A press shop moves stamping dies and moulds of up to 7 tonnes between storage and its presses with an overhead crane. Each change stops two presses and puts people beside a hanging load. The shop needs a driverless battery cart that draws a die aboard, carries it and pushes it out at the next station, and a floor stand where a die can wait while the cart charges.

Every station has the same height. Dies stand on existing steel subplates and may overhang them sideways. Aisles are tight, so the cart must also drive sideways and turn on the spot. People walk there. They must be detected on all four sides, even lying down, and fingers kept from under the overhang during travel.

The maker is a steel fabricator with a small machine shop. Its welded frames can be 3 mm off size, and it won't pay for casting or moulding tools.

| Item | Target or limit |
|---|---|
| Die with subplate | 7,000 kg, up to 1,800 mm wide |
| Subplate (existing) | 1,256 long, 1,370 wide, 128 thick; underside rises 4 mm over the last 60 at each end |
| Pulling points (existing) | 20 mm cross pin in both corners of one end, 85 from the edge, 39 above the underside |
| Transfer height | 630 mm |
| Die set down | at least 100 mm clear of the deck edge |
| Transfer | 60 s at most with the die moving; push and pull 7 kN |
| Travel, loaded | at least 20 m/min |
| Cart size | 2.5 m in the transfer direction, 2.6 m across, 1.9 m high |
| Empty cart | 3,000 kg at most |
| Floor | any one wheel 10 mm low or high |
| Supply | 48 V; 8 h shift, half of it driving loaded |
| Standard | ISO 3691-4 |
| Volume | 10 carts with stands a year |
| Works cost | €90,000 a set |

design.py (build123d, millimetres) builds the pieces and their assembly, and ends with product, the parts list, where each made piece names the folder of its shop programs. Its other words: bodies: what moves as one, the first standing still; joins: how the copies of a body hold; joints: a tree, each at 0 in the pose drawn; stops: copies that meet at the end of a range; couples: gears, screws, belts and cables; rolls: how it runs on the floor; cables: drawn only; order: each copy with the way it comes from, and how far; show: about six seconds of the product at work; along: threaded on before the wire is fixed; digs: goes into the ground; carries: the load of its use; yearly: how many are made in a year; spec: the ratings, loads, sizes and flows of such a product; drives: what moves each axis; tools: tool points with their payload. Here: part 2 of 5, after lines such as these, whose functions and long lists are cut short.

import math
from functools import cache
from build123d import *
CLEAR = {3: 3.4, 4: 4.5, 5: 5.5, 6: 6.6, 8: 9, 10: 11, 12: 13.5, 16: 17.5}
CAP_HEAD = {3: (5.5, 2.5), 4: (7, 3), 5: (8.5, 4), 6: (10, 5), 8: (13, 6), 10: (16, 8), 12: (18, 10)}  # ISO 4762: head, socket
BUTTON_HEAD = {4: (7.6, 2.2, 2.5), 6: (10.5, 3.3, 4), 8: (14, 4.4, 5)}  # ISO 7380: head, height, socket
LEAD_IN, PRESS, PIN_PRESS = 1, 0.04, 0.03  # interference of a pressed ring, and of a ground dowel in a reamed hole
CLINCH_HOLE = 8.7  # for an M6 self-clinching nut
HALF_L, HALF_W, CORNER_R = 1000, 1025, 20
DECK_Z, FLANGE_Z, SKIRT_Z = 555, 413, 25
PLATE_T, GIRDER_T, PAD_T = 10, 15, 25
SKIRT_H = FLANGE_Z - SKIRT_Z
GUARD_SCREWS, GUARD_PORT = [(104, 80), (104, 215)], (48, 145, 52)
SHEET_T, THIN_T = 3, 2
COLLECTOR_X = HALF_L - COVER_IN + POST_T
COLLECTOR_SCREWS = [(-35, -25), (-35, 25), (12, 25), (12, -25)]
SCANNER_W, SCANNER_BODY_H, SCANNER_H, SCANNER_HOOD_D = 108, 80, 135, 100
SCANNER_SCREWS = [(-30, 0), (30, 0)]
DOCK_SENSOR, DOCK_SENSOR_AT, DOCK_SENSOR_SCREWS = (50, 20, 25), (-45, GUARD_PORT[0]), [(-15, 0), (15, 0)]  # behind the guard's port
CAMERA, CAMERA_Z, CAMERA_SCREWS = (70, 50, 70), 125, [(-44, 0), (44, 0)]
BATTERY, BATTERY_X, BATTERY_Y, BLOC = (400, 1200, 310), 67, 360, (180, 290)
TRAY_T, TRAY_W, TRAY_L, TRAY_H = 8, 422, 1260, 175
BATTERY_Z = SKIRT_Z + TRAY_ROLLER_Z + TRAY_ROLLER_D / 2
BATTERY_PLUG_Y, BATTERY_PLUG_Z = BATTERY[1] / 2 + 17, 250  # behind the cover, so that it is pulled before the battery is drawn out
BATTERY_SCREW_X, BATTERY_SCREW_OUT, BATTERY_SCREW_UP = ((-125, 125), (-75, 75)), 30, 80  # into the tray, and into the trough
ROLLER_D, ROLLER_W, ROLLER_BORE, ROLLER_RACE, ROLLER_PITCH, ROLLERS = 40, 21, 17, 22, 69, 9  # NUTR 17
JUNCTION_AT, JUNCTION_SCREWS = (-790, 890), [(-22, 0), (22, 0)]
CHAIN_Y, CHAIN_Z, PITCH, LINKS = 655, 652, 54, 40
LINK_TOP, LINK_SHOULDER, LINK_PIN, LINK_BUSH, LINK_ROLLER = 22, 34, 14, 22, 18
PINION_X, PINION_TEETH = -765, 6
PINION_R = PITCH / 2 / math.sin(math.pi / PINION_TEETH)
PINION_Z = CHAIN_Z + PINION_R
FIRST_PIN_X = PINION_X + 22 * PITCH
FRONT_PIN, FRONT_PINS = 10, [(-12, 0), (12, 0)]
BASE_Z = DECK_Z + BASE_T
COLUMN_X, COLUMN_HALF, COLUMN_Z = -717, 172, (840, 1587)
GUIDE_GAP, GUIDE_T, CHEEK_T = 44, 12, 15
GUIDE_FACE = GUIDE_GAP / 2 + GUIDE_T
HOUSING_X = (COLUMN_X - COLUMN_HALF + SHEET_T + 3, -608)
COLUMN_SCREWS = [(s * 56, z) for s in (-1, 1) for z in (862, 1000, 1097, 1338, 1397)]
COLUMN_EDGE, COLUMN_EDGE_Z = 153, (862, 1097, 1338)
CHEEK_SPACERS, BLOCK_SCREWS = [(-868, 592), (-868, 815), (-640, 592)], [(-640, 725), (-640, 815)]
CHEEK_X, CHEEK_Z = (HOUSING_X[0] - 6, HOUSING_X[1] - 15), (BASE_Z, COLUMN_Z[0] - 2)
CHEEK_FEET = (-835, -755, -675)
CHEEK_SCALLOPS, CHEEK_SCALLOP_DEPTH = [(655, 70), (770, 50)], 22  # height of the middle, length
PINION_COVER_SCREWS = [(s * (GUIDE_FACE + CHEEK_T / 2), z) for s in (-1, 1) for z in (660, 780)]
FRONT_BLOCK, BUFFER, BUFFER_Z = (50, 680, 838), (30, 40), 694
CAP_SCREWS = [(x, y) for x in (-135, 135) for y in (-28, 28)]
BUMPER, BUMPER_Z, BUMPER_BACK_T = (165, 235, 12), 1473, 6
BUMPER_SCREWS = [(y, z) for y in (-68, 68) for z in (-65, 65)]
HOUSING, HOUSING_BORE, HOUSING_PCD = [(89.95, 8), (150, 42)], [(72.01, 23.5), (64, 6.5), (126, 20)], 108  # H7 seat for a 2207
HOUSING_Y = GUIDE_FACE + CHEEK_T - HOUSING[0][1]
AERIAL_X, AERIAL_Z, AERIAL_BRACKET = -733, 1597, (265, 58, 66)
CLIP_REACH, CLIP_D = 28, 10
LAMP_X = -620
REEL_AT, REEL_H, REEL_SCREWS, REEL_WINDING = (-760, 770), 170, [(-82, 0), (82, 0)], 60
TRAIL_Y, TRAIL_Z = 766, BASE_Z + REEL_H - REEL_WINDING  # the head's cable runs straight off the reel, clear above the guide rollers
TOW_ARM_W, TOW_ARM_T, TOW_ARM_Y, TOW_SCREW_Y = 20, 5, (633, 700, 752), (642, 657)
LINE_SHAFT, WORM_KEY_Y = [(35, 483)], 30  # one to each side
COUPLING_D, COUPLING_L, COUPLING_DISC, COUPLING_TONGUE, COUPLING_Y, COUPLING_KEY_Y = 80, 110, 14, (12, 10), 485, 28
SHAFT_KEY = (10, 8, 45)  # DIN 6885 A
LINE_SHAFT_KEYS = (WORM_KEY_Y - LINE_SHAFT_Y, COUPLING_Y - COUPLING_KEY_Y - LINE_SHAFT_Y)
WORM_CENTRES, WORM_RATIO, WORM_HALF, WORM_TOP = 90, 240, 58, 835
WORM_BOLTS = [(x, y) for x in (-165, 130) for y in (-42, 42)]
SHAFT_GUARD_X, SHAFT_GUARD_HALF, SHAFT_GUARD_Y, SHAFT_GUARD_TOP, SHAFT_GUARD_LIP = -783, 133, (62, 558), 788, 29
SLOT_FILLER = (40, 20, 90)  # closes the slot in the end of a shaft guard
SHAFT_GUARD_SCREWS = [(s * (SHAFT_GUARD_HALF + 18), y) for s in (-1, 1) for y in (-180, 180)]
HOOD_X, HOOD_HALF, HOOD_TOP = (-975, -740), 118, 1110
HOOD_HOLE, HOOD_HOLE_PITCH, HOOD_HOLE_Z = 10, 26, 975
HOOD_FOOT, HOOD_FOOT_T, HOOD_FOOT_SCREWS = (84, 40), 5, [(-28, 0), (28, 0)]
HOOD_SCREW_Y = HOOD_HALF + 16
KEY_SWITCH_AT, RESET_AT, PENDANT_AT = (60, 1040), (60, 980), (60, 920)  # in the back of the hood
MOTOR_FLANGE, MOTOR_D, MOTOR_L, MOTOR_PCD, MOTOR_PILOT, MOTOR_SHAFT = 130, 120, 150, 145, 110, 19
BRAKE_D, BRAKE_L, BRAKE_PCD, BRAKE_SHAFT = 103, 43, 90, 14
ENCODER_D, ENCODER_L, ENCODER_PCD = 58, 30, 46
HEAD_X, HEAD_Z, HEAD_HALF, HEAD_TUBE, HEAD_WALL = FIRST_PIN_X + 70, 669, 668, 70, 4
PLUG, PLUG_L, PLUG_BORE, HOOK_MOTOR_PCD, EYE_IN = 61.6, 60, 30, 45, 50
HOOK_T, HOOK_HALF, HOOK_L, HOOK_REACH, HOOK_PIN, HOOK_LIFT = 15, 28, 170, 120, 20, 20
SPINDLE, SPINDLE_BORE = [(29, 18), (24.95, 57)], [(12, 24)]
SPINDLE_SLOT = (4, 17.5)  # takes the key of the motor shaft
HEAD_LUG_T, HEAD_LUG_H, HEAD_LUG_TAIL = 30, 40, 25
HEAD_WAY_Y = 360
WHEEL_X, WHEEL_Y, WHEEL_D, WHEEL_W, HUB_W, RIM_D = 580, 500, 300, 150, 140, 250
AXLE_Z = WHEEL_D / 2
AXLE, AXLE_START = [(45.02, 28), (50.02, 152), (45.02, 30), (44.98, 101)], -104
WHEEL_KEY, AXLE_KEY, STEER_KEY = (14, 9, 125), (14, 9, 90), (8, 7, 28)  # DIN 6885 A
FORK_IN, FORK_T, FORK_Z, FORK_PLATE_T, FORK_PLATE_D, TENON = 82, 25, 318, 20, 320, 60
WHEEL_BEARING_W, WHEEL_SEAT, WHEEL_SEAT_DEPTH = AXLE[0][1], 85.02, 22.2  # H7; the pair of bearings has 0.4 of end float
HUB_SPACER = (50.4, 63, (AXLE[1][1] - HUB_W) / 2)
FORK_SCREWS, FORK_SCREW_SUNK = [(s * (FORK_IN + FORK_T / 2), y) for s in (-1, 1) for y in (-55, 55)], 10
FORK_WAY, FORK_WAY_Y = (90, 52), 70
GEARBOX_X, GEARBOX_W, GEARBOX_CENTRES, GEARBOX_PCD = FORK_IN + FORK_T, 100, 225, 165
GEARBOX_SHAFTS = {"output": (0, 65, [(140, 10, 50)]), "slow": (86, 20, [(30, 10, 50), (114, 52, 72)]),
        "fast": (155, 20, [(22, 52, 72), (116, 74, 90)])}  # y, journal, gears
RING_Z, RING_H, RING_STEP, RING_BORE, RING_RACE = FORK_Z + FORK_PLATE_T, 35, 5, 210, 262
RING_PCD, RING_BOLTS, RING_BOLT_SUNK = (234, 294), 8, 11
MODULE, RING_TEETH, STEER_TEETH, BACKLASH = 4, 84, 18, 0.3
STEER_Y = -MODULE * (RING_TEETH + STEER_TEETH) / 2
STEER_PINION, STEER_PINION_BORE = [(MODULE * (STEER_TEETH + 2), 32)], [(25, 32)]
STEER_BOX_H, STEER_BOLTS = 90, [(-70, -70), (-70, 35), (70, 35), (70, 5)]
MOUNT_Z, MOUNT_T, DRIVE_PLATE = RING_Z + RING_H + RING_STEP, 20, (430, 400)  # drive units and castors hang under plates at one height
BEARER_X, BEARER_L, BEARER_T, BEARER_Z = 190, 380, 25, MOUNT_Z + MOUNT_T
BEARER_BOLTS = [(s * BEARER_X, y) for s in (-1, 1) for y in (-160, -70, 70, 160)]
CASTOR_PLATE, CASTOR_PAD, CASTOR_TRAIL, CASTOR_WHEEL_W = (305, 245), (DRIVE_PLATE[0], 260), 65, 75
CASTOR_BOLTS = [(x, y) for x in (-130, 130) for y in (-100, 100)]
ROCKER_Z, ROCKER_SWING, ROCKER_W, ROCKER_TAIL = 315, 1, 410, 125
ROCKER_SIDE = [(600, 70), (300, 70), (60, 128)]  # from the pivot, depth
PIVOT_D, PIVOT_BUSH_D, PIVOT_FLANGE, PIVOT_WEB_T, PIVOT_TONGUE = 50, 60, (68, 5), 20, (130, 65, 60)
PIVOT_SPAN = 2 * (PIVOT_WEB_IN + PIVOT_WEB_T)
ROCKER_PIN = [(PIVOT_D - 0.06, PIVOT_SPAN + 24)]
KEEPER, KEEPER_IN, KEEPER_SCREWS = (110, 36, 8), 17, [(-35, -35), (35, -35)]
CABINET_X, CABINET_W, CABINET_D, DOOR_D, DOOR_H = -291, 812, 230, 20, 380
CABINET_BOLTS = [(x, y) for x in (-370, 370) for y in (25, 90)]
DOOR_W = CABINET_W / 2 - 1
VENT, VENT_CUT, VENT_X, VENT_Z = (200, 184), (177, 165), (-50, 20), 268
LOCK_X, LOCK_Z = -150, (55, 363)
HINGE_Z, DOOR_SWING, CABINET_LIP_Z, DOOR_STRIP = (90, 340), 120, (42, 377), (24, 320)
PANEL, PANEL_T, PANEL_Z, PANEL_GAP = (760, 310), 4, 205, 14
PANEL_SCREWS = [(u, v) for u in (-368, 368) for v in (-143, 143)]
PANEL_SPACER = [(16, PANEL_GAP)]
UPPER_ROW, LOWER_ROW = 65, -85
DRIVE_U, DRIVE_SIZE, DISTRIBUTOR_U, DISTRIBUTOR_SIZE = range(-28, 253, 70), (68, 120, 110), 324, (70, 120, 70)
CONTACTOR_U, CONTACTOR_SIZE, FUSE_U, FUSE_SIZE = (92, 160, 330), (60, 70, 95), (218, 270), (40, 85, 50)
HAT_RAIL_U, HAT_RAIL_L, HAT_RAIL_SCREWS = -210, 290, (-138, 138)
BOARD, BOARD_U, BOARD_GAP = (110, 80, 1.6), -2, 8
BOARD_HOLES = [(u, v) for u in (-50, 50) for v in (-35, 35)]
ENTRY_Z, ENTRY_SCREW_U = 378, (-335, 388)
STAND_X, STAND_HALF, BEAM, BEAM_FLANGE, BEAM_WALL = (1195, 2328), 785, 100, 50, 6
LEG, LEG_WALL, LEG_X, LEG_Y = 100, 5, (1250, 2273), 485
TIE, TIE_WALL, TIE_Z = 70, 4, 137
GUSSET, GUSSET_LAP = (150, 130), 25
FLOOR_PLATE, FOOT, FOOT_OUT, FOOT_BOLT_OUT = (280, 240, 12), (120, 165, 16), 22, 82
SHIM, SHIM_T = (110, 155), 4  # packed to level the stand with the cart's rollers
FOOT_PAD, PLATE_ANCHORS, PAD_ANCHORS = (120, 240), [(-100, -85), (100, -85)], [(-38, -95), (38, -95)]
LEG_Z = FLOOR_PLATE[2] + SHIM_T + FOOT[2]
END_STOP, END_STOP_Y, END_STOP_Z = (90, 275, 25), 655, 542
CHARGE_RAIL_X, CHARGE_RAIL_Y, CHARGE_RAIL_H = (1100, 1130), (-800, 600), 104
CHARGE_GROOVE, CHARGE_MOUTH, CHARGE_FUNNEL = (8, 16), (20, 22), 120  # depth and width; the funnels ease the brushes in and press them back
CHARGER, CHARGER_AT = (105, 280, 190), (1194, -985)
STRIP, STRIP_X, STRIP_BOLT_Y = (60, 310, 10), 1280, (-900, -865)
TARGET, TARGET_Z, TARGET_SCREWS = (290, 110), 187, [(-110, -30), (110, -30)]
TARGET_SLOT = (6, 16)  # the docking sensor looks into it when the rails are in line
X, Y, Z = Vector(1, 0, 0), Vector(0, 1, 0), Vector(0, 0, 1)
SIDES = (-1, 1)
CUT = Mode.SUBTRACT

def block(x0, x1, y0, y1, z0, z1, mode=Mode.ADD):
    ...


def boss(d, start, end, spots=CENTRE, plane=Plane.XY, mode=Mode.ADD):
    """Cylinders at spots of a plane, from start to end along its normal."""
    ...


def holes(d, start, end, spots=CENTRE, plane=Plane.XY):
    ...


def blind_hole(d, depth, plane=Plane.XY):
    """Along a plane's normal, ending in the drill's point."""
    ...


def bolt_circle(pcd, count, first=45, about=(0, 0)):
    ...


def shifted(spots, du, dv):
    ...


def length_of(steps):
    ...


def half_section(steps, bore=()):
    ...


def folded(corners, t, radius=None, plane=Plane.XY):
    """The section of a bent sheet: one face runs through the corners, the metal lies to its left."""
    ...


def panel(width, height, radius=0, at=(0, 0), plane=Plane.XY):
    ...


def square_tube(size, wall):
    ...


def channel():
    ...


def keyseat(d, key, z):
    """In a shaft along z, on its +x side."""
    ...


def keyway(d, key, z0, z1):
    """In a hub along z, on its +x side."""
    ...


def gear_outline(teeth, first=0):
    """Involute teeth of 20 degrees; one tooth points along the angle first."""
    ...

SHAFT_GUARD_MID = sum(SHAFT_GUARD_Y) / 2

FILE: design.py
@cache
def make_front_block():
    with BuildPart() as front:
        depth, z0, z1 = FRONT_BLOCK
        block(HOUSING_X[1] - depth, HOUSING_X[1], z0, z1, 0, GUIDE_GAP)
        holes(6, 0, GUIDE_GAP, BLOCK_SCREWS)
        holes(8, HOUSING_X[1] - depth, HOUSING_X[1], [(BUFFER_Z, GUIDE_GAP / 2)], Plane.YZ)
    return front.part


@cache
def make_cheek():
    with BuildPart() as cheek:
        block(*CHEEK_X, *CHEEK_Z, 0, CHEEK_T)
        for z, length in CHEEK_SCALLOPS:
            extrude(panel(2 * CHEEK_SCALLOP_DEPTH, length, 15, (CHEEK_X[1], z)), CHEEK_T, mode=CUT)
        holes(90, 0, CHEEK_T, [(PINION_X, PINION_Z)])
        holes(8, 0, CHEEK_T, bolt_circle(HOUSING_PCD, 4, about=(PINION_X, PINION_Z)))
        holes(CLEAR[6], 0, CHEEK_T, CHEEK_SPACERS + BLOCK_SCREWS)
        holes(8, -BASE_Z, -BASE_Z - 22, [(x, CHEEK_T / 2) for x in CHEEK_FEET], Plane.XZ)
        holes(6, CHEEK_X[0], CHEEK_X[0] + 12, [(z, CHEEK_T / 2) for _, z in PINION_COVER_SCREWS[:2]], Plane.YZ)
    return cheek.part


@cache
def make_pinion_cover():
    with BuildPart() as cover:
        extrude(panel(2 * (GUIDE_FACE + CHEEK_T), CHEEK_Z[1] - CHEEK_Z[0] - 2, 3, (0, sum(CHEEK_Z) / 2)), THIN_T)
        holes(CLEAR[6], 0, THIN_T, PINION_COVER_SCREWS)
    return cover.part


@cache
def make_bearing_housing():
    with BuildPart() as housing:
        revolve(half_section(HOUSING, HOUSING_BORE), Axis.Z)
        holes(CLEAR[8], 0, length_of(HOUSING), bolt_circle(HOUSING_PCD, 4))
    return housing.part


@cache
def make_column_shell():
    """Two of these close round a magazine."""
    with BuildPart() as shell:
        side = GUIDE_FACE + SHEET_T
        corners = [(-COLUMN_HALF, -side), (COLUMN_HALF, -side), (COLUMN_HALF, GUIDE_FACE - 0.5)]
        extrude(folded(corners, SHEET_T, plane=Plane.XY.offset(COLUMN_Z[0])), COLUMN_Z[1] - COLUMN_Z[0])
        holes(CLEAR[6], GUIDE_FACE, side, COLUMN_SCREWS + [(s * COLUMN_EDGE, z) for s in SIDES for z in COLUMN_EDGE_Z], Plane.XZ)
    return shell.part


@cache
def make_column_cap():
    with BuildPart() as cap:
        extrude(panel(2 * COLUMN_HALF, 2 * (GUIDE_FACE + SHEET_T), 5), SHEET_T)
        holes(CLEAR[6], 0, SHEET_T, CAP_SCREWS)
        holes(12.5, 0, SHEET_T, [(LAMP_X - COLUMN_X, 0)])
    return cap.part


@cache
def make_bumper_back():
    with BuildPart() as back:
        extrude(panel(BUMPER[0] - 4, BUMPER[1] - 12, 4), BUMPER_BACK_T)
        holes(6, 0, BUMPER_BACK_T, BUMPER_SCREWS)
    return back.part


@cache
def make_bumper():
    with BuildPart() as bumper:
        extrude(panel(*BUMPER[:2], 4), BUMPER[2])
        holes(CLEAR[6], 0, BUMPER[2], BUMPER_SCREWS)
    return bumper.part


@cache
def make_aerial_bracket():
    with BuildPart() as bracket:
        length, height, reach = AERIAL_BRACKET
        extrude(folded([(0, -height), (0, 0), (-reach, 0)], THIN_T, plane=Plane.YZ.offset(-length / 2)), length)
        holes(16.5, -THIN_T, 0, [(AERIAL_X - COLUMN_X, -reach / 2)])
    return bracket.part


@cache
def make_line_shaft():
    with BuildPart() as shaft:
        revolve(half_section(LINE_SHAFT), Axis.Z)
        for z in LINE_SHAFT_KEYS:
            keyseat(35, SHAFT_KEY, z)
    return shaft.part


@cache
def make_coupling():  # one hub
    with BuildPart() as hub:
        length = (COUPLING_L - COUPLING_DISC) / 2
        revolve(half_section([(COUPLING_D, length)], [(35.02, length)]), Axis.Z)
        keyway(35, SHAFT_KEY, 0, length)
        holes(8, 0, COUPLING_D / 2, [(0, COUPLING_L / 2 - COUPLING_KEY_Y)], Plane.YZ)
        with BuildSketch(Plane.XY.offset(length)):
            Rectangle(COUPLING_D, COUPLING_TONGUE[0] + 0.05, rotation=45)
        extrude(amount=-COUPLING_TONGUE[1] - 0.5, mode=CUT)
    return hub.part


@cache
def make_coupling_disc():  # its crossed tongues slide in the hubs
    with BuildPart() as disc:
        boss(COUPLING_D, -COUPLING_DISC / 2, COUPLING_DISC / 2)
        for s in SIDES:
            with BuildSketch():
                Rectangle(COUPLING_D - 2, COUPLING_TONGUE[0], rotation=-45 * s)
            extrude(amount=s * (COUPLING_DISC / 2 + COUPLING_TONGUE[1]))
        holes(46, -COUPLING_L / 2, COUPLING_L / 2)
    return disc.part


@cache
def make_shaft_guard():
    with BuildPart() as guard:
        x0, x1, length = -SHAFT_GUARD_HALF, SHAFT_GUARD_HALF, SHAFT_GUARD_Y[1] - SHAFT_GUARD_Y[0]
        lip_z = BASE_Z + SHEET_T
        corners = [(x1 + SHAFT_GUARD_LIP, lip_z), (x1, lip_z), (x1, SHAFT_GUARD_TOP), (x0, SHAFT_GUARD_TOP), (x0, lip_z),
                (x0 - SHAFT_GUARD_LIP, lip_z)]
        extrude(folded(corners, SHEET_T, plane=Plane.XZ.offset(-length / 2)), length)
        holes(7.5, BASE_Z, lip_z, SHAFT_GUARD_SCREWS)
        holes(CLINCH_HOLE, SHAFT_GUARD_TOP - SHEET_T, SHAFT_GUARD_TOP, shifted(HOOD_FOOT_SCREWS, 0, HOOD_SCREW_Y - SHAFT_GUARD_MID))
    return guard.part


@cache
def make_shaft_guard_end():
    with BuildPart() as end:
        low, high = BASE_Z + 1, SHAFT_GUARD_TOP - SHEET_T
        with BuildSketch():
            with Locations((0, (low + high) / 2)):
                RectangleRounded(2 * (SHAFT_GUARD_HALF - SHEET_T), high - low, 4)
            with Locations((PINION_X - SHAFT_GUARD_X, BASE_Z)):
                SlotCenterToCenter(2 * (PINION_Z - BASE_Z), SLOT_FILLER[0] + 4, rotation=90, mode=CUT)  # lifts off over the shaft
        extrude(amount=SHEET_T)
    return end.part


@cache
def make_slot_filler():
    with BuildPart() as filler:
        extrude(panel(*SLOT_FILLER[:2]), SLOT_FILLER[2])
    return filler.part


@cache
def make_motor_hood():
    with BuildPart() as hood:
        (back, front), foot = HOOD_X, SHAFT_GUARD_TOP + HOOD_FOOT_T
        corners = [(back, -HOOD_HALF), (front, -HOOD_HALF), (front, HOOD_HALF - THIN_T)]
        extrude(folded(corners, THIN_T, plane=Plane.XY.offset(foot)), HOOD_TOP - THIN_T - foot)
        diamond = [(i * HOOD_HOLE_PITCH, HOOD_HOLE_Z + k * HOOD_HOLE_PITCH) for i in range(-3, 4) for k in range(-3, 4) if abs(i) + abs(k) <= 3]
        holes(HOOD_HOLE, front - THIN_T, front, diamond, Plane.YZ)
    return hood.part


@cache
def make_hood_back():
    with BuildPart() as hood:
        (back, front), foot = HOOD_X, SHAFT_GUARD_TOP + HOOD_FOOT_T
        corners = [(front, HOOD_HALF), (back, HOOD_HALF), (back, THIN_T - HOOD_HALF)]
        extrude(folded(corners, THIN_T, plane=Plane.XY.offset(foot)), HOOD_TOP - THIN_T - foot)
        holes(22.3, back, back + THIN_T, [KEY_SWITCH_AT, RESET_AT, PENDANT_AT], Plane.YZ)  # IEC 60947-5-1
    return hood.part


@cache
def make_hood_lid():
    with BuildPart() as lid:
        extrude(panel(HOOD_X[1] - HOOD_X[0], 2 * HOOD_HALF, 3), THIN_T)
    return lid.part


@cache
def make_hood_foot():
    with BuildPart() as foot:
        extrude(panel(*HOOD_FOOT, 4, (0, -8)), HOOD_FOOT_T)
        holes(CLEAR[6], 0, HOOD_FOOT_T, HOOD_FOOT_SCREWS)
    return foot.part


# ---------------------------------------------------------------- head
@cache
def make_head_tube():
    with BuildPart() as tube:
        extrude(square_tube(HEAD_TUBE, HEAD_WALL), HEAD_HALF, both=True)
        holes(CLEAR[8], -HEAD_TUBE / 2, 0, [(0, s * (HEAD_HALF - EYE_IN)) for s in SIDES], Plane.XZ)
        holes(14, -HEAD_TUBE / 2, 0, [(12, -HEAD_WAY_Y)], Plane.YZ)
        holes(CLEAR[6], -HEAD_TUBE / 2, 0, [(0, -y) for y in TOW_SCREW_Y], Plane.XZ)  # for the tow arm
    return tube.part


TOW_CLIP_Y, TOW_CLIP_Z = TRAIL_Y - CLIP_REACH, TRAIL_Z - 5


@cache
def make_tow_arm():  # reaches over the far hook and holds the cable in line with its reel
    with BuildPart() as arm:
        (root, knee, tip), top = TOW_ARM_Y, HEAD_Z + HEAD_TUBE / 2 + TOW_ARM_T
        corners = [(tip, TOW_CLIP_Z), (knee, TOW_CLIP_Z), (knee, top), (root, top)]
        extrude(folded(corners, TOW_ARM_T, plane=Plane.YZ.offset(-TOW_ARM_W / 2)), TOW_ARM_W)
        holes(CLEAR[6], top - TOW_ARM_T, top, [(0, y) for y in TOW_SCREW_Y])
        holes(6, TOW_CLIP_Z - TOW_ARM_T, TOW_CLIP_Z, [(0, TOW_CLIP_Y)])
    return arm.part


@cache
def make_chain_lug():
    with BuildPart() as lug:
        block(-HEAD_LUG_TAIL, HEAD_X - HEAD_TUBE / 2 - FIRST_PIN_X, -HEAD_LUG_H / 2, HEAD_LUG_H / 2, 0, HEAD_LUG_T)
        holes(FRONT_PIN - PIN_PRESS, 0, HEAD_LUG_T, FRONT_PINS)
    return lug.part


@cache
def make_head_plug():
    with BuildPart() as plug:
        extrude(panel(PLUG, PLUG, 6), PLUG_L)
        holes(PLUG_BORE, 0, PLUG_L)
        holes(CLEAR[5], 0, PLUG_L, bolt_circle(HOOK_MOTOR_PCD, 4))
        holes(10, PLUG_L - 8, PLUG_L, bolt_circle(HOOK_MOTOR_PCD, 4))
        holes(8, 0, PLUG, [(0, PLUG_L - EYE_IN)], Plane.YZ)
        holes(6, 0, PLUG, [(0, PLUG_L - HEAD_HALF + y) for y in TOW_SCREW_Y], Plane.YZ)
    return plug.part


HOOK_PIN_Z = PLUG_L + HOOK_T / 2 - 1  # along the spindle


@cache
def make_hook_spindle():
    with BuildPart() as spindle:
        revolve(half_section(SPINDLE), Axis.Z)
        blind_hole(*SPINDLE_BORE[0])
        with BuildSketch(Plane.YZ):
            SlotOverall(2 * SPINDLE_SLOT[1], SPINDLE_SLOT[0], rotation=90)
        extrude(amount=SPINDLE[0][0], mode=CUT)
        holes(8, -20, 20, [(0, HOOK_PIN_Z)], Plane.YZ)
    return spindle.part


@cache
def make_hook():
    with BuildPart() as hook:
        with BuildSketch() as outline:
            Polygon((-32, -HOOK_HALF), (HOOK_L - 22, -HOOK_HALF), (HOOK_L, 8), (HOOK_L, 17), (HOOK_L - 30, HOOK_HALF), (-32, HOOK_HALF),
                    align=None)
            fillet(outline.vertices().group_by(Axis.X)[0], 20)
            with Locations((HOOK_REACH, -HOOK_HALF)):
                SlotCenterToCenter(2 * HOOK_HALF, HOOK_PIN + 3, rotation=90, mode=CUT)
                Polygon((-24, 0), (17, 0), (0, HOOK_HALF), align=None, mode=CUT)  # lead-in, which ends below the pin's seat
        extrude(amount=HOOK_T)
        holes(25, 0, HOOK_T)
        holes(8, -HOOK_HALF, HOOK_HALF, [(0, HOOK_T / 2)], Plane.XZ)
    return hook.part


# ---------------------------------------------------------------- drive units
@cache
def make_axle():
    with BuildPart() as axle:
        revolve(half_section(AXLE), Axis.Z)
        keyseat(50, WHEEL_KEY, -AXLE_START)
        keyseat(45, AXLE_KEY, GEARBOX_X + GEARBOX_W / 2 - AXLE_START)
    return axle.part


@cache
def make_hub_spacer():
    with BuildPart() as spacer:
        bore, d, width = HUB_SPACER
        boss(d, 0, width)
        holes(bore, 0, width)
    return spacer.part


@cache
def make_fork_cheek():
    with BuildPart() as cheek:
        top = FORK_Z - AXLE_Z
        with BuildSketch() as outline:
            Polygon((-78, -78), (78, -78), (105, top), (-105, top), align=None)
            fillet(outline.vertices().group_by(Axis.Y)[0], 20)
            with Locations((0, top)):
                Rectangle(TENON, 2 * (FORK_PLATE_T - 4))
        extrude(amount=FORK_T)
        holes(78, 0, FORK_T)
        holes(WHEEL_SEAT, FORK_T - WHEEL_SEAT_DEPTH, FORK_T)  # seat for a BS2-2209
        holes(10, 0, FORK_T, bolt_circle(GEARBOX_PCD, 4))
        holes(12, -top, 32 - top, [(y, FORK_T / 2) for _, y in FORK_SCREWS[:2]], Plane.XZ)
    return cheek.part


@cache
def make_fork_plate():
    with BuildPart() as plate:
        with BuildSketch():
            Circle(FORK_PLATE_D / 2)
            with GridLocations(2 * FORK_IN + FORK_T, 0, 2, 1):
                Rectangle(FORK_T + 0.6, TENON + 0.6, mode=CUT)
            with Locations((0, FORK_WAY_Y)):
                SlotOverall(*FORK_WAY, mode=CUT)
        extrude(amount=FORK_PLATE_T)
        holes(CLEAR[12], 0, FORK_PLATE_T, FORK_SCREWS)
        holes(20, FORK_PLATE_T - FORK_SCREW_SUNK, FORK_PLATE_T, FORK_SCREWS)
        holes(10, 0, FORK_PLATE_T, bolt_circle(RING_PCD[1], RING_BOLTS, 22.5))
    return plate.part


def ring_plate(width, reach):
    """Carries a slewing ring and its steering gearmotor; reach is from the steering axis to its other end."""
    with BuildSketch() as outline:
        with Locations((0, reach)):
            RectangleRounded(width, reach + DRIVE_PLATE[1] / 2, CORNER_R, align=(Align.CENTER, Align.MAX))
        with Locations((0, STEER_Y)):
            RectangleRounded(190, 190, 15)
            Circle(20, mode=CUT)
        Circle(RING_BORE / 2 - 10, mode=CUT)
    extrude(outline.sketch, MOUNT_T)
    holes(CLEAR[10], 0, MOUNT_T, bolt_circle(RING_PCD[0], RING_BOLTS, 22.5))
    holes(8, 0, MOUNT_T, shifted(STEER_BOLTS, 0, STEER_Y))


@cache
def make_drive_plate():
    with BuildPart() as plate:
        ring_plate(DRIVE_PLATE[0], DRIVE_PLATE[1] / 2)
        holes(CLEAR[12], 0, MOUNT_T, BEARER_BOLTS)
    return plate.part


@cache
def make_rocker_plate():
    with BuildPart() as plate:
        ring_plate(ROCKER_W, 2 * WHEEL_Y + ROCKER_TAIL)
        holes(16, 0, MOUNT_T, shifted(CASTOR_BOLTS, 0, 2 * WHEEL_Y))
    return plate.part


@cache
def make_rocker_side():
    with BuildPart() as side:
        top = MOUNT_Z - ROCKER_Z
        edge = [(y, top - depth) for y, depth in [(ROCKER_SIDE[0][0], 0), *ROCKER_SIDE]]
        with BuildSketch():
            Polygon(*[(-y, z) for y, z in edge], *edge[::-1], align=None)
        extrude(amount=BEARER_T)
        holes(PIVOT_BUSH_D, 0, BEARER_T)
    return side.part


@cache
def make_rocker_bush():
    with BuildPart() as bush:
        boss(PIVOT_BUSH_D + 0.06, -BEARER_T, 0)  # s6
        boss(PIVOT_FLANGE[0], 0, PIVOT_FLANGE[1])
        holes(PIVOT_D, -BEARER_T, PIVOT_FLANGE[1])
    return bush.part


@cache
def make_rocker_pin():
    with BuildPart() as pin:
        revolve(half_section(ROCKER_PIN), Axis.Z)
        block(KEEPER_IN, PIVOT_D, -PIVOT_D, PIVOT_D, PIVOT_SPAN, PIVOT_SPAN + KEEPER[2] + 0.4, CUT)
    return pin.part


@cache
def make_pin_keeper():
    with BuildPart() as keeper:
        extrude(panel(*KEEPER[:2], 5, (0, -KEEPER_IN - KEEPER[1] / 2)), KEEPER[2])
        holes(CLEAR[10], 0, KEEPER[2], KEEPER_SCREWS)
    return keeper.part


@cache
def make_steering_pinion():
    with BuildPart() as pinion:
        extrude(gear_outline(STEER_TEETH), length_of(STEER_PINION))
        fillet(pinion.edges().filter_by(Axis.Z).sort_by_distance((0, 0, 0))[:2 * STEER_TEETH], 0.48 * MODULE)
        revolve(half_section([(STEER_PINION[0][0] + 0.02, STEER_PINION[0][1])], STEER_PINION_BORE), Axis.Z, mode=Mode.INTERSECT)
        keyway(25, STEER_KEY, 0, length_of(STEER_PINION))
    return pinion.part


# ---------------------------------------------------------------- cabinet
@cache
def make_cabinet_shell():
    with BuildPart() as shell:
        corners = [(0, CABINET_LIP_Z[0]), (0, SKIRT_Z), (CABINET_D, SKIRT_Z), (CABINET_D, FLANGE_Z), (0, FLANGE_Z), (0, CABINET_LIP_Z[1])]
        extrude(folded(corners, THIN_T, plane=Plane.YZ.offset(-CABINET_W / 2)), CABINET_W)
        holes(CLEAR[10], FLANGE_Z - THIN_T, FLANGE_Z, CABINET_BOLTS)
        extrude(panel(ENTRY_SCREW_U[1] - ENTRY_SCREW_U[0] - 24, 22, 5, (sum(ENTRY_SCREW_U) / 2, ENTRY_Z), Plane.XZ.offset(-CABINET_D)), THIN_T,
                mode=CUT)
        holes(CLEAR[5], -CABINET_D, THIN_T - CABINET_D, [(u, ENTRY_Z) for u in ENTRY_SCREW_U], Plane.XZ)
    return shell.part


@cache
def make_cabinet_wall():
    with BuildPart() as wall:
        extrude(panel(CABINET_D - 2 * THIN_T, SKIRT_H - 2 * THIN_T, 3, (CABINET_D / 2, 0)), THIN_T)
    return wall.part


def door_leaf(vent_x):
    """Folded on all four edges. It shuts to 1 mm and has no gasket"""
    for width, length, way in ((DOOR_W, DOOR_H - 10, Z), (DOOR_H, DOOR_W - 10, X)):
        corners = [(-width / 2, DOOR_D - 1), (-width / 2, 0), (width / 2, 0), (width / 2, DOOR_D - 1)]
        extrude(folded(corners, THIN_T, plane=Plane((0, 0, SKIRT_Z + DOOR_H / 2), Y.cross(way), way).offset(-length / 2)), length)
    extrude(panel(*VENT_CUT, 2, (vent_x, VENT_Z), Plane.XZ), -THIN_T, mode=CUT)


@cache
def make_left_door():
    with BuildPart() as door:
        door_leaf(VENT_X[0])
    return door.part


@cache
def make_right_door():
    with BuildPart() as door:
        door_leaf(VENT_X[1])
        holes(22.3, -THIN_T, 0, [(LOCK_X, z) for z in LOCK_Z], Plane.XZ)
    return door.part


@cache
def make_door_strip():  # the right door shuts onto it and so holds the left one
    with BuildPart() as strip:
        extrude(panel(*DOOR_STRIP, 3), THIN_T)
    return strip.part


def ear_spots(size):
    """The two fixing holes of a unit on the mounting plate."""
    return [(0, s * (size[1] / 2 + 7)) for s in SIDES]


GEAR_SCREWS = ([p for u in DRIVE_U for p in shifted(ear_spots(DRIVE_SIZE), u, UPPER_ROW)]
               + [p for u in CONTACTOR_U for p in shifted(ear_spots(CONTACTOR_SIZE), u, LOWER_ROW)]
               + [p for u in FUSE_U for p in shifted(ear_spots(FUSE_SIZE), u, LOWER_ROW)]
               + shifted(ear_spots(DISTRIBUTOR_SIZE), DISTRIBUTOR_U, UPPER_ROW))
HAT_SCREWS = [(HAT_RAIL_U + u, v) for v in (UPPER_ROW, LOWER_ROW) for u in HAT_RAIL_SCREWS]


@cache
def make_mounting_plate():
    with BuildPart() as plate:
        extrude(panel(*PANEL, 4), PANEL_T)
        holes(CLEAR[6], 0, PANEL_T, PANEL_SCREWS)
        holes(4, 0, PANEL_T, GEAR_SCREWS + HAT_SCREWS)
        holes(3, 0, PANEL_T, shifted(BOARD_HOLES, BOARD_U, LOWER_ROW))
    return plate.part


@cache
def make_panel_spacer():
    with BuildPart() as spacer:
        revolve(half_section(PANEL_SPACER), Axis.Z)
        holes(6, 0, PANEL_GAP)
    return spacer.part


@cache
def make_brake_board():
    with BuildPart() as board:
        extrude(panel(*BOARD[:2]), BOARD[2])
        holes(3.2, 0, BOARD[2], BOARD_HOLES)
    return board.part


# ---------------------------------------------------------------- stand
@cache
def make_stand_side_beam():
    with BuildPart() as beam:
        extrude(channel(), STAND_X[1] - STAND_X[0])
    return beam.part


@cache
def make_stand_end_beam():
    with BuildPart() as beam:
        extrude(channel(), 2 * STAND_HALF)
    return beam.part


@cache
def make_stand_bearer():
    with BuildPart() as bearer:
        extrude(square_tube(LEG, LEG_WALL), STAND_X[1] - STAND_X[0])
        holes(5, 0, LEG, [(0, 200)], Plane.YZ)  # vent
    return bearer.part


@cache
def make_stand_leg():
    with BuildPart() as leg:
        extrude(square_tube(LEG, LEG_WALL), DECK_Z - BEAM - LEG_Z)
        holes(5, 0, LEG, [(0, 40)], Plane.YZ)  # vent
    return leg.part

@cache
def make_long_tie():
    with BuildPart() as tie:
        extrude(square_tube(TIE, TIE_WALL), LEG_X[1] - LEG_X[0] - LEG)
        holes(5, 0, TIE, [(0, 40)], Plane.YZ)  # vent
    return tie.part


@cache
def make_cross_tie():
    with BuildPart() as tie:
        extrude(square_tube(TIE, TIE_WALL), 2 * LEG_Y - LEG)
        holes(5, 0, TIE, [(0, 40)], Plane.YZ)  # vent
    return tie.part


@cache
def make_gusset():
    with BuildPart() as gusset:
        with BuildSketch():
            Polygon((0, 0), (0, -GUSSET[1]), (GUSSET_LAP, -GUSSET[1]), (GUSSET[0], -12), (GUSSET[0], 0), align=None)
        extrude(amount=PLATE_T)
    return gusset.part


@cache
def make_stiffener():
    with BuildPart() as stiffener:
        depth = BEAM_FLANGE - BEAM_WALL - 1
        extrude(panel(depth, BEAM - 2 * BEAM_WALL - 1, 3, (depth / 2, 0)), BEAM_WALL)
    return stiffener.part


@cache
def make_foot_pad():
    with BuildPart() as pad:
        extrude(panel(*FOOT_PAD, 5), FLOOR_PLATE[2])
        holes(16, 0, FLOOR_PLATE[2], [(0, FOOT_BOLT_OUT)])
        holes(CLEAR[12], 0, FLOOR_PLATE[2], PAD_ANCHORS)
    return pad.part


@cache
def make_foot_shim():
    with BuildPart() as shim:
        extrude(panel(*SHIM, 5, (0, FOOT_OUT)), SHIM_T)
        holes(CLEAR[16], 0, SHIM_T, [(0, FOOT_BOLT_OUT)])
    return shim.part


@cache
def make_foot():
    with BuildPart() as foot:
        extrude(panel(*FOOT[:2], 5, (0, FOOT_OUT)), FOOT[2])
        holes(CLEAR[16], 0, FOOT[2], [(0, FOOT_BOLT_OUT)])
    return foot.part


@cache
def make_floor_plate():
    with BuildPart() as plate:
        extrude(panel(*FLOOR_PLATE[:2], 20), FLOOR_PLATE[2])
        holes(16, 0, FLOOR_PLATE[2], [(0, FOOT_BOLT_OUT)])
        holes(CLEAR[12], 0, FLOOR_PLATE[2], PLATE_ANCHORS)
    return plate.part


@cache
def make_end_stop():
    with BuildPart() as stop:
        with BuildSketch() as outline:
            Rectangle(*END_STOP[:2])
            chamfer(outline.vertices().group_by(Axis.Y)[-1], 22)
            chamfer(outline.vertices().group_by(Axis.Y)[0], 10)
        extrude(amount=END_STOP[2])
    return stop.part


@cache
def make_rail_arm():
    with BuildPart() as arm:
        extrude(panel(30, 30), LEG_X[0] - LEG / 2 - CHARGE_RAIL_X[1])
        holes(8, 0, 24)
    return arm.part


STRIP_Y = -LEG_Y - FLOOR_PLATE[1] / 2 - STRIP[1] / 2


@cache
def make_floor_strip():
    with BuildPart() as strip:
        extrude(panel(*STRIP[:2]), STRIP[2])
        holes(8, 0, STRIP[2], [(0, y - STRIP_Y) for y in STRIP_BOLT_Y])
    return strip.part


@cache
def make_docking_target():
    with BuildPart() as target:
        extrude(panel(*TARGET, 3), THIN_T)
        holes(CLEAR[6], 0, THIN_T, TARGET_SCREWS)
        extrude(panel(TARGET_SLOT[0], 2 * TARGET_SLOT[1], 1, (CHARGER_AT[1] + HALF_W - GUARD_PORT[0], -TARGET[1] / 2)), THIN_T, mode=CUT)
    return target.part


# ---------------------------------------------------------------- standard parts
def hexagon(across, z):
    with BuildSketch(Plane.XY.offset(z)) as outline:
        RegularPolygon(across / 2, 6, major_radius=False)
    return outline.sketch


@cache
def make_cap_screw(d, length):
    with BuildPart() as screw:
        head, socket = CAP_HEAD[d]
        boss(head, 0, d)
        boss(d, -length, 0)
        extrude(hexagon(socket, d), -0.55 * d, mode=CUT)
    return screw.part


@cache
def make_button_screw(d, length):
    with BuildPart() as screw:
        head, height, socket = BUTTON_HEAD[d]
        boss(head, 0, height)
        fillet(screw.edges().sort_by(Axis.Z)[-1], 0.75 * height)
        boss(d, -length, 0)
        extrude(hexagon(socket, height), -0.6 * height, mode=CUT)
    return screw.part


@cache
def make_hex_bolt(length):  # M16
    with BuildPart() as bolt:
        extrude(hexagon(24, 0), 10)
        boss(16, -length, 0)
    return bolt.part


@cache
def make_nut(d, across, height):
    with BuildPart() as nut:
        extrude(hexagon(across, 0), height)
        holes(d, 0, height)
    return nut.part


@cache
def make_clinch_nut():
    with BuildPart() as nut:
        boss(11, 0, 4)
        boss(CLINCH_HOLE, -0.9, 0)
        holes(6, -0.9, 4)
    return nut.part


@cache
def make_floor_anchor():  # its length in the concrete is left out
    with BuildPart() as anchor:
        boss(24, 0, 6)
        fillet(anchor.edges().sort_by(Axis.Z)[-1], 4)
        boss(12, -FLOOR_PLATE[2], 0)
        extrude(hexagon(8, 6), -4, mode=CUT)
    return anchor.part


@cache
def make_roller_stud():
    with BuildPart() as stud:
        boss(16, -26, 0)
        boss(20, 0, 20)
        for z in (0, 19):
            boss(27, z, z + 1)
        extrude(hexagon(8, 20), -6, mode=CUT)
    return stud.part


@cache
def make_set_screw(d, length):
    with BuildPart() as screw:
        boss(d, -length, 0)
        extrude(hexagon(d / 2, 0), -d / 2, mode=CUT)
    return screw.part


@cache
def make_pin(d, length):
    with BuildPart() as pin:
        boss(d, 0, length)
        chamfer(pin.edges().filter_by(GeomType.CIRCLE), 0.5)
    return pin.part


@cache
def make_ring(bore, d, width):
    """A bearing's ring, a plain bush or a washer."""
    with BuildPart() as ring:
        boss(d, 0, width)
        holes(bore, 0, width)
    return ring.part


@cache
def make_load_roller():
    with BuildPart() as roller:
        boss(ROLLER_D, 0.5, ROLLER_W - 0.5)
        chamfer(roller.edges().filter_by(GeomType.CIRCLE), 1)
        holes(ROLLER_RACE + 0.1, 0, ROLLER_W)
    return roller.part


@cache
def make_key(key):
    with BuildPart() as feather:
        with BuildSketch(Plane.YZ):
            SlotOverall(key[2], key[0], rotation=90)
        extrude(amount=key[1])
    return feather.part


@cache
def make_eye_bolt(d, length, eye, wire):
    with BuildPart() as bolt:
        boss(0.7 * eye, 0, 0.9 * wire)
        with Locations(Pos(0, 0, eye / 2 + 0.1 * wire) * Rot(90, 0, 0)):
            Torus((eye - wire) / 2, wire / 2)
        boss(d, -length, 0)
    return bolt.part


@cache
def make_lifting_eye():
    """An eight-sided ring on a swivelling M30 bolt."""
    with BuildPart() as eye:
        with BuildSketch(Plane.XZ):
            with Locations((0, 66)):
                RegularPolygon(62, 8)
                Circle(36, mode=CUT)
        extrude(amount=13, both=True)
        chamfer(eye.edges().filter_by(Plane.XZ), 6)
        boss(80, 0, 24)
        boss(30, -45, 0)
    return eye.part


@cache
def make_stud_cylinder(d, height, stud):
    """A rubber buffer or a handle with an M8 stud."""
    with BuildPart() as part:
        boss(d, 0, height)
        fillet(part.edges().sort_by(Axis.Z)[-1], 3)
        boss(8, -stud, 0)
    return part.part


@cache
def make_standoff():
    with BuildPart() as standoff:
        extrude(hexagon(5.5, 0), BOARD_GAP)
        boss(3, -6, 0)
        holes(3, 2, BOARD_GAP)
    return standoff.part


# ---------------------------------------------------------------- rigid chain set
LINK_PINS = [(0, 0), (-PITCH, 0)]


def link_plates(inside, outside):
    """The shoulders under the pins butt against the next but one link, so the chain bends only upward."""
    end, top = PITCH / 2 - 0.2, 15
    with BuildSketch(Plane.XZ.offset(inside), Plane.XZ.offset(-outside)) as outline:
        Polygon((end, -LINK_SHOULDER), (end, 0), (top, LINK_TOP), (-PITCH - top, LINK_TOP), (-PITCH - end, 0), (-PITCH - end, -LINK_SHOULDER),
                align=None)
    extrude(outline.sketch, outside - inside)


def link_pin():
    """With a guide roller on each end."""
    boss(LINK_PIN, -21, 21, plane=Plane.XZ)
    for s in SIDES:
        boss(LINK_ROLLER, s * 20.5, s * 31, plane=Plane.XZ)
        holes(LINK_PIN, s * 23, s * 31, plane=Plane.XZ)


@cache
def make_tail_pin():
    with BuildPart() as pin:
        link_pin()
    return pin.part


@cache
def make_front_link():
    with BuildPart() as link:
        link_plates(15.2, 20.2)
        holes(LINK_PIN + 0.1, -21, 21, LINK_PINS[1:], Plane.XZ)
        holes(FRONT_PIN, -21, 21, FRONT_PINS, Plane.XZ)
    return link.part


@cache
def make_outer_link():
    with BuildPart() as link:
        link_plates(15.2, 20.2)
        holes(LINK_PIN + 0.1, -21, 21, LINK_PINS[1:], Plane.XZ)
        link_pin()
    return link.part


@cache
def make_inner_link():
    with BuildPart() as link:
        link_plates(10, 15)
        boss(LINK_BUSH, -10, 10, LINK_PINS, Plane.XZ)
        holes(LINK_PIN + 0.1, -15, 15, LINK_PINS[1:], Plane.XZ)
        link_pin()
    return link.part


@cache
def make_chain_pinion():
    with BuildPart() as pinion:
        with BuildSketch(Plane.XY.offset(-9)):
            Circle(PINION_R + 3)
            with PolarLocations(PINION_R, PINION_TEETH):
                Circle(LINK_BUSH / 2 + 1.8, mode=CUT)
                Polygon((-4, -12), (6, -17), (6, 17), (-4, 12), align=None, mode=CUT)
        extrude(amount=18)
        boss(44, -HOUSING_Y, HOUSING_Y)
        boss(35, -75, CHAIN_Y - COUPLING_Y)
        boss(35.02, -HOUSING_Y - 24, HOUSING_Y + 24)  # seats for the 2207s
        keyseat(35, SHAFT_KEY, CHAIN_Y - COUPLING_Y - COUPLING_KEY_Y)
    return pinion.part


# ---------------------------------------------------------------- motors, brakes, encoders and gearboxes
@cache
def make_motor_stator():
    with BuildPart() as stator:
        extrude(panel(MOTOR_FLANGE, MOTOR_FLANGE, 12), 12)
        boss(MOTOR_D, 0, MOTOR_L)
        boss(MOTOR_PILOT, -4, 0)
        block(MOTOR_D / 2 - 8, MOTOR_D / 2 + 22, -22, 22, 60, 110)  # keyed power and feedback socket
        holes(66, 22, MOTOR_L - 22)
        holes(25.2, -4, MOTOR_L)
        holes(CLEAR[8], 0, 12, bolt_circle(MOTOR_PCD, 4))
        holes(5, MOTOR_L - 12, MOTOR_L, bolt_circle(BRAKE_PCD, 3, 60))
    return stator.part


@cache
def make_motor_rotor():
    with BuildPart() as rotor:
        boss(64, 24, MOTOR_L - 24)
        boss(25, -4, MOTOR_L)
        boss(MOTOR_SHAFT, -40, 0)
        block(0, 12, -3, 3, -38, -8)  # its key
        boss(BRAKE_SHAFT, MOTOR_L, MOTOR_L + BRAKE_L + ENCODER_L - 8)
        block(0, 9, -2.5, 2.5, MOTOR_L + 2, MOTOR_L + 14)
    return rotor.part


@cache
def make_brake_magnet():
    with BuildPart() as magnet:
        boss(BRAKE_D, 0, BRAKE_L)
        boss(8, -BRAKE_D / 2 - 20, 2 - BRAKE_D / 2, [(0, BRAKE_L / 2)], Plane.XZ)  # hand release
        boss(18, -BRAKE_D / 2 - 40, -BRAKE_D / 2 - 20, [(0, BRAKE_L / 2)], Plane.XZ)
        holes(78, 0, 15)
        holes(26, 0, BRAKE_L)
        holes(CLEAR[5], 0, BRAKE_L, bolt_circle(BRAKE_PCD, 3, 60))
        holes(3, BRAKE_L - 8, BRAKE_L, bolt_circle(ENCODER_PCD, 2, 90))
    return magnet.part


@cache
def make_brake_disc():
    with BuildPart() as disc:
        boss(76, 0.3, 14.7)
        holes(BRAKE_SHAFT, 0, 15)
        block(0, 9.3, -2.5, 2.5, 0, 15, CUT)
    return disc.part


@cache
def make_encoder():
    with BuildPart() as encoder:
        boss(ENCODER_D, 0, ENCODER_L)
        boss(14, 0, ENCODER_D / 2 + 10, [(0, ENCODER_L / 2)], Plane.YZ)  # M12 socket
        holes(BRAKE_SHAFT + 0.2, 0, ENCODER_L - 5)
        holes(CLEAR[3], 0, ENCODER_L, bolt_circle(ENCODER_PCD, 2, 90))
    return encoder.part


def motor_socket():
    holes(MOTOR_SHAFT, -42, 0)
    block(0, 12.3, -3, 3, -42, 0, CUT)


def journal_ends(y):
    return (4, GEARBOX_W - 4) if y else (0, GEARBOX_W)


@cache
def make_wheel_gearbox():
    """Its output lies on z, its input parallel to it, further along y; z = 0 is the face toward the fork and the motor."""
    with BuildPart() as case:
        motor = (0, GEARBOX_CENTRES)
        extrude(panel(156, GEARBOX_CENTRES + 156, 18, (0, GEARBOX_CENTRES / 2)), GEARBOX_W)
        fillet(case.edges().group_by(Axis.Z)[-1], 6)
        for y, journal, gears in GEARBOX_SHAFTS.values():
            holes(journal + 0.2, *journal_ends(y), [(0, y)])
            for d, z0, z1 in gears:
                holes(d + 3, z0 - 0.5, z1 + 0.5, [(0, y)])
        holes(33.2, 0, GEARBOX_W - 4, [motor])
        holes(MOTOR_PILOT + 0.05, 0, 5, [motor])
        holes(8, 0, 18, bolt_circle(MOTOR_PCD, 4, about=motor))
        holes(CLEAR[10], 0, GEARBOX_W, bolt_circle(GEARBOX_PCD, 4))
    return case.part


@cache
def make_gearbox_shaft(which):
    with BuildPart() as shaft:
        y, journal, gears = GEARBOX_SHAFTS[which]
        boss(journal, *journal_ends(y))
        for gear in gears:
            boss(*gear)
        if which == "output":
            holes(45, 0, GEARBOX_W)
            keyway(45, AXLE_KEY, 0, GEARBOX_W)
    return shaft.part


@cache
def make_wheel_gearbox_input():
    with BuildPart() as pinion:
        boss(33, -70, -6)
        boss(22, -90, -70)
        motor_socket()
    return pinion.part


@cache
def make_worm_gearbox():
    """About the line shaft, which runs along y."""
    with BuildPart() as case:
        foot, top, worm = BASE_Z - PINION_Z, WORM_TOP - PINION_Z, (-WORM_CENTRES, 0)
        block(-140, 105, -WORM_HALF, WORM_HALF, foot, 80)
        block(-178, 145, -WORM_HALF, WORM_HALF, foot, foot + 16)
        boss(100, 80, top - 20, [worm])
        extrude(panel(MOTOR_FLANGE, MOTOR_FLANGE, 12, worm, Plane.XY.offset(top - 20)), 20)
        for z in (-75, 62):
            block(105, 111, -42, 42, z - 5, z + 5)  # ribs
        for y in (-42, 42):
            block(105, 111, y - 5, y + 5, -75, 62)
            for z in (-75, 62):
                extrude(panel(28, 32, 4, (y, z), Plane.YZ.offset(105)), 8)  # spare feet
                holes(12, 97, 113, [(y, z)], Plane.YZ)
        block(105, 107, -26, 26, 10, 42)
        holes(140, -22, 22, plane=Plane.XZ)
        holes(50.2, -WORM_HALF, WORM_HALF, plane=Plane.XZ)
        holes(44, -60, top, [worm])
        holes(MOTOR_PILOT + 0.05, top - 5, top, [worm])
        holes(8, top - 18, top, bolt_circle(MOTOR_PCD, 4, about=worm))
        holes(CLEAR[12], foot, foot + 16, WORM_BOLTS)
    return case.part


@cache
def make_worm_wheel():
    with BuildPart() as wheel:
        boss(50, -WORM_HALF, WORM_HALF)
        boss(137, -21, 21)
        holes(35, -WORM_HALF, WORM_HALF)
        keyway(35, SHAFT_KEY, -WORM_HALF, WORM_HALF)
    return wheel.part


@cache
def make_worm():
    with BuildPart() as worm:
        boss(42, PINION_Z - WORM_TOP - 58, -6)
        motor_socket()
    return worm.part


@cache
def make_steering_gearmotor():
    with BuildPart() as case:
        extrude(panel(165, 135, 10, (0, -18)), 10)
        extrude(panel(110, 135, 15, (0, -18)), STEER_BOX_H)
        boss(39.8, -5, 0)
        boss(80, 55, 250, [(-50, 48)], Plane.YZ)  # motor and brake
        holes(25.2, -5, STEER_BOX_H)
        holes(72, 30, 62)
        holes(CLEAR[8], 0, 10, STEER_BOLTS)
        holes(3, STEER_BOX_H - 8, STEER_BOX_H, bolt_circle(ENCODER_PCD, 2, 0))
    return case.part


STEER_PINION_Z = RING_Z + 2
STEER_SHAFT_L = MOUNT_Z + MOUNT_T - STEER_PINION_Z


@cache
def make_steering_shaft():
    with BuildPart() as shaft:
        width = length_of(STEER_PINION)
        boss(25, -STEER_SHAFT_L, STEER_BOX_H - 1)
        boss(32, width - STEER_SHAFT_L, -6)
        boss(70, 31, 61)
        boss(BRAKE_SHAFT, 0, STEER_BOX_H + ENCODER_L - 8)
        keyseat(25, STEER_KEY, width / 2 - STEER_SHAFT_L)
        holes(8, -STEER_SHAFT_L, 22 - STEER_SHAFT_L)
    return shaft.part


@cache
def make_hook_gearmotor():
    with BuildPart() as case:
        boss(56, -85, 0)
        boss(52, -200, -85)
        holes(12.2, -30, 0)
        holes(5, -12, 0, bolt_circle(HOOK_MOTOR_PCD, 4))
    return case.part


@cache
def make_hook_motor_shaft():
    with BuildPart() as shaft:
        boss(12, -29, 22)
        block(0, 7.5, -2, 2, 2, 17)  # its key
    return shaft.part


# ---------------------------------------------------------------- wheels and slewing rings
@cache
def make_wheel_centre():
    with BuildPart() as centre:
        boss(RIM_D, -WHEEL_W / 2, WHEEL_W / 2)
        for s in SIDES:
            holes(RIM_D - 30, s * 12, s * WHEEL_W / 2)
        boss(90, -HUB_W / 2, HUB_W / 2)
        holes(36, -12, 12, bolt_circle(155, 6))
        holes(50, -WHEEL_W / 2, WHEEL_W / 2)
        keyway(50, WHEEL_KEY, -WHEEL_W / 2, WHEEL_W / 2)
    return centre.part


@cache
def make_tyre():
    with BuildPart() as tyre:
        boss(WHEEL_D, -WHEEL_W / 2, WHEEL_W / 2)
        fillet(tyre.edges().filter_by(GeomType.CIRCLE), 8)
        holes(RIM_D, -WHEEL_W / 2, WHEEL_W / 2)
    return tyre.part


@cache
def make_slewing_gear():
    with BuildPart() as ring:
        extrude(gear_outline(RING_TEETH, 180 / RING_TEETH), RING_H)
        holes(RING_RACE + 0.2, 0, RING_H)
        holes(CLEAR[10], 0, RING_H, bolt_circle(RING_PCD[1], RING_BOLTS, 22.5))
        holes(18, RING_H - RING_BOLT_SUNK, RING_H, bolt_circle(RING_PCD[1], RING_BOLTS, 22.5))
    return ring.part


@cache
def make_slewing_race():
    with BuildPart() as ring:
        boss(RING_RACE, 0, RING_H)
        holes(RING_BORE, 0, RING_H)
        holes(10, RING_H - 25, RING_H, bolt_circle(RING_PCD[0], RING_BOLTS, 22.5))
    return ring.part


@cache
def make_castor_plate():
    with BuildPart() as plate:
        extrude(panel(*CASTOR_PLATE, 20), -16)
        boss(190, -36, 0)
        holes(CLEAR[16], -16, 0, CASTOR_BOLTS)
    return plate.part


@cache
def make_castor_fork():
    with BuildPart() as fork:
        axle, inside = (-CASTOR_TRAIL, AXLE_Z - MOUNT_Z), CASTOR_WHEEL_W + 6
        boss(190, -56, -36.2)
        block(-inside - 15, inside + 15, -95, 75, -72, -56)
        with BuildSketch(Plane.YZ.offset(inside), Plane.YZ.offset(-inside - 15)):
            Polygon((75, -72), (-95, -72), (axle[0] - 40, axle[1] - 35), (axle[0] + 35, axle[1] - 35), align=None)
        extrude(amount=15)
        boss(40, -inside - 22, inside + 22, [axle], Plane.YZ)
        boss(55, -4.5, 4.5, [axle], Plane.YZ)
    return fork.part


@cache
def make_castor_wheel():
    with BuildPart() as wheel:
        boss(WHEEL_D, 0, CASTOR_WHEEL_W)
        fillet(wheel.edges().filter_by(GeomType.CIRCLE), 8)
        holes(RIM_D - 25, 0, 28)
        holes(RIM_D - 25, CASTOR_WHEEL_W - 28, CASTOR_WHEEL_W)
        boss(105, 0, CASTOR_WHEEL_W)
        holes(40.1, 0, CASTOR_WHEEL_W)
    return wheel.part


# ---------------------------------------------------------------- electrical units
TROUGH_TAPS = [(x, SKIRT_Z + TRAY_T + BATTERY_SCREW_UP - BATTERY_Z) for x in BATTERY_SCREW_X[1]]


@cache
def make_battery():
    with BuildPart() as battery:
        width, length, height = BATTERY
        extrude(panel(width, length, 8), height)
        extrude(panel(width - 8, length - 8, 4, plane=Plane.XY.offset(height)), -30, mode=CUT)
        with BuildSketch(Plane.XY.offset(height - 30)):
            with GridLocations(BLOC[0] + 10, BLOC[1] + 6, 2, 4):
                RectangleRounded(*BLOC, 6)
        extrude(amount=20)
        block(-40, 40, length / 2, BATTERY_PLUG_Y + 17, BATTERY_PLUG_Z - 20, BATTERY_PLUG_Z + 20)  # 160 A plug, EN 1175
        extrude(panel(70, 100, 25, (0, length / 2), Plane.XY.offset(100)), 12)  # pull eye
        holes(28, 100, 112, [(0, length / 2 + 24)])
        holes(8, -length / 2, 14 - length / 2, TROUGH_TAPS, Plane.XZ)
    return battery.part


@cache
def make_floor_camera():  # looks along -y
    with BuildPart() as camera:
        width, height, depth = CAMERA
        extrude(panel(width, height, 5), depth)
        extrude(panel(width + 34, 30, 5), 8)
        holes(40, height / 2 - 2, height / 2, [(0, depth - 25)], Plane.XZ)  # window
        holes(CLEAR[5], 0, 8, CAMERA_SCREWS)
    return camera.part


@cache
def make_dock_sensor():  # looks along x
    with BuildPart() as sensor:
        length, width, height = DOCK_SENSOR
        extrude(panel(length, width, 2), height)
        holes(14, length / 2 - 1, length / 2, [(0, height / 2)], Plane.YZ)  # window
        holes(CLEAR[4], 0, height, DOCK_SENSOR_SCREWS)
    return sensor.part


@cache
def make_scanner_body():
    with BuildPart() as body:
        with BuildSketch() as outline:
            Rectangle(SCANNER_W, SCANNER_W)
            fillet(outline.vertices().group_by(Axis.Y)[0], 48)
            fillet(outline.vertices().group_by(Axis.Y)[-1], 26)
        extrude(amount=SCANNER_BODY_H)
        block(SCANNER_W / 2 - 4, SCANNER_W / 2, -2, 24, 18, 58, CUT)  # display
        holes(6, 0, 12, SCANNER_SCREWS)
    return body.part


@cache
def make_scanner_hood():
    with BuildPart() as hood:
        r = SCANNER_HOOD_D / 2
        with BuildSketch(Plane.XZ):
            Polygon((0, SCANNER_BODY_H), (r - 8, SCANNER_BODY_H), (r - 2, SCANNER_H - 10), (r + 2, SCANNER_H - 9), (r + 2, SCANNER_H - 3),
                    (r - 6, SCANNER_H), (0, SCANNER_H), align=None)
        revolve(axis=Axis.Z)
    return hood.part


@cache
def make_stop_button():
    with BuildPart() as button:
        boss(40, 20, 39)
        fillet(button.edges().sort_by(Axis.Z)[-1], 9)
        boss(18, 11, 20)
        boss(29.5, 0, 11)
        boss(22, -13, 0)
    return button.part


@cache
def make_key_switch():
    with BuildPart() as switch:
        boss(29.5, 0, 11)
        boss(22, -13, 20)
        block(-1, 1, -5, 5, 8, 20, CUT)
    return switch.part


@cache
def make_reset_button():
    with BuildPart() as button:
        boss(29.5, 0, 11)
        boss(22, -13, 13)
    return button.part


@cache
def make_pendant_socket():
    with BuildPart() as socket:
        boss(29.5, 0, 6)
        boss(22, -13, 16)
        holes(16, 4, 16)
        block(-1.5, 1.5, 6, 9, 4, 16)  # its key
    return socket.part


@cache
def make_contact_block():
    with BuildPart() as contacts:
        boss(29, -14, -THIN_T)
        block(-15, 15, -19, 19, -47, -14)
        holes(22, -14, 0)
    return contacts.part


@cache
def make_inductive_switch():
    with BuildPart() as switch:
        boss(18, -82, 0)
        boss(12, -95, -82)
    return switch.part


@cache
def make_junction_box():
    with BuildPart() as box:
        extrude(panel(64, 44, 6), 50)
        holes(CLEAR[5], 0, 50, JUNCTION_SCREWS)
        holes(10, 8, 50, JUNCTION_SCREWS)
    return box.part


@cache
def make_grommet(bore, hole, wall):
    with BuildPart() as grommet:
        boss(hole, 0, wall)
        for z in (-2, wall):
            boss(hole + 1.5, z, z + 2)
        holes(bore, -2, wall + 2)
    return grommet.part


@cache
def make_cable_clip(d=CLIP_D):
    with BuildPart() as clip:
        loop, half = [(-CLIP_REACH, d / 2 + 1)], d / 2 + 2
        block(-CLIP_REACH, half, -half, half, 0, 1)
        boss(d + 2, -half, half, loop, Plane.XZ)
        holes(d + 0.2, -half, half, loop, Plane.XZ)
        holes(CLEAR[6], 0, 1)
    return clip.part


@cache
def make_aerial_base():
    with BuildPart() as base:
        boss(70, 0, 26)
        chamfer(base.edges().sort_by(Axis.Z)[-1], 9)
        boss(16, -14, 0)
    return base.part


@cache
def make_dome(d, height):
    with BuildPart() as dome:
        boss(d, 0, height)
        fillet(dome.edges().sort_by(Axis.Z)[-1], d / 2 - 3)
    return dome.part


@cache
def make_lamp_base():
    with BuildPart() as base:
        boss(26, 0, 40)
        boss(44, 40, 50)
        boss(12, -10, 0)
    return base.part


@cache
def make_cable_reel():
    with BuildPart() as reel:
        block(-92, 92, -16, 16, 0, 8)
        block(-24, 24, -16, 16, 0, REEL_H)
        boss(2 * REEL_WINDING + 20, -18, 18, [(0, REEL_H)], Plane.XZ)
        boss(50, -48, -18, [(0, REEL_H)], Plane.XZ)  # slip ring
        holes(CLEAR[6], 0, 8, REEL_SCREWS)
    return reel.part


POLES = (-36, -12, 12, 36)  # plus, minus, earth and pilot


@cache
def make_collector():
    with BuildPart() as collector:
        extrude(panel(100, 100, 5), 45)
        for v in POLES:
            block(-28, 4, v - 4, v + 4, 45, CHARGE_RAIL_X[0] + CHARGE_GROOVE[0] - COLLECTOR_X)  # brushes, pressed back by half their stroke
        chamfer(collector.edges().group_by(Axis.Z)[-1].filter_by(Axis.Y), 5)
        holes(CLEAR[5], 0, 45, COLLECTOR_SCREWS)
        holes(10, 6, 45, COLLECTOR_SCREWS)
    return collector.part
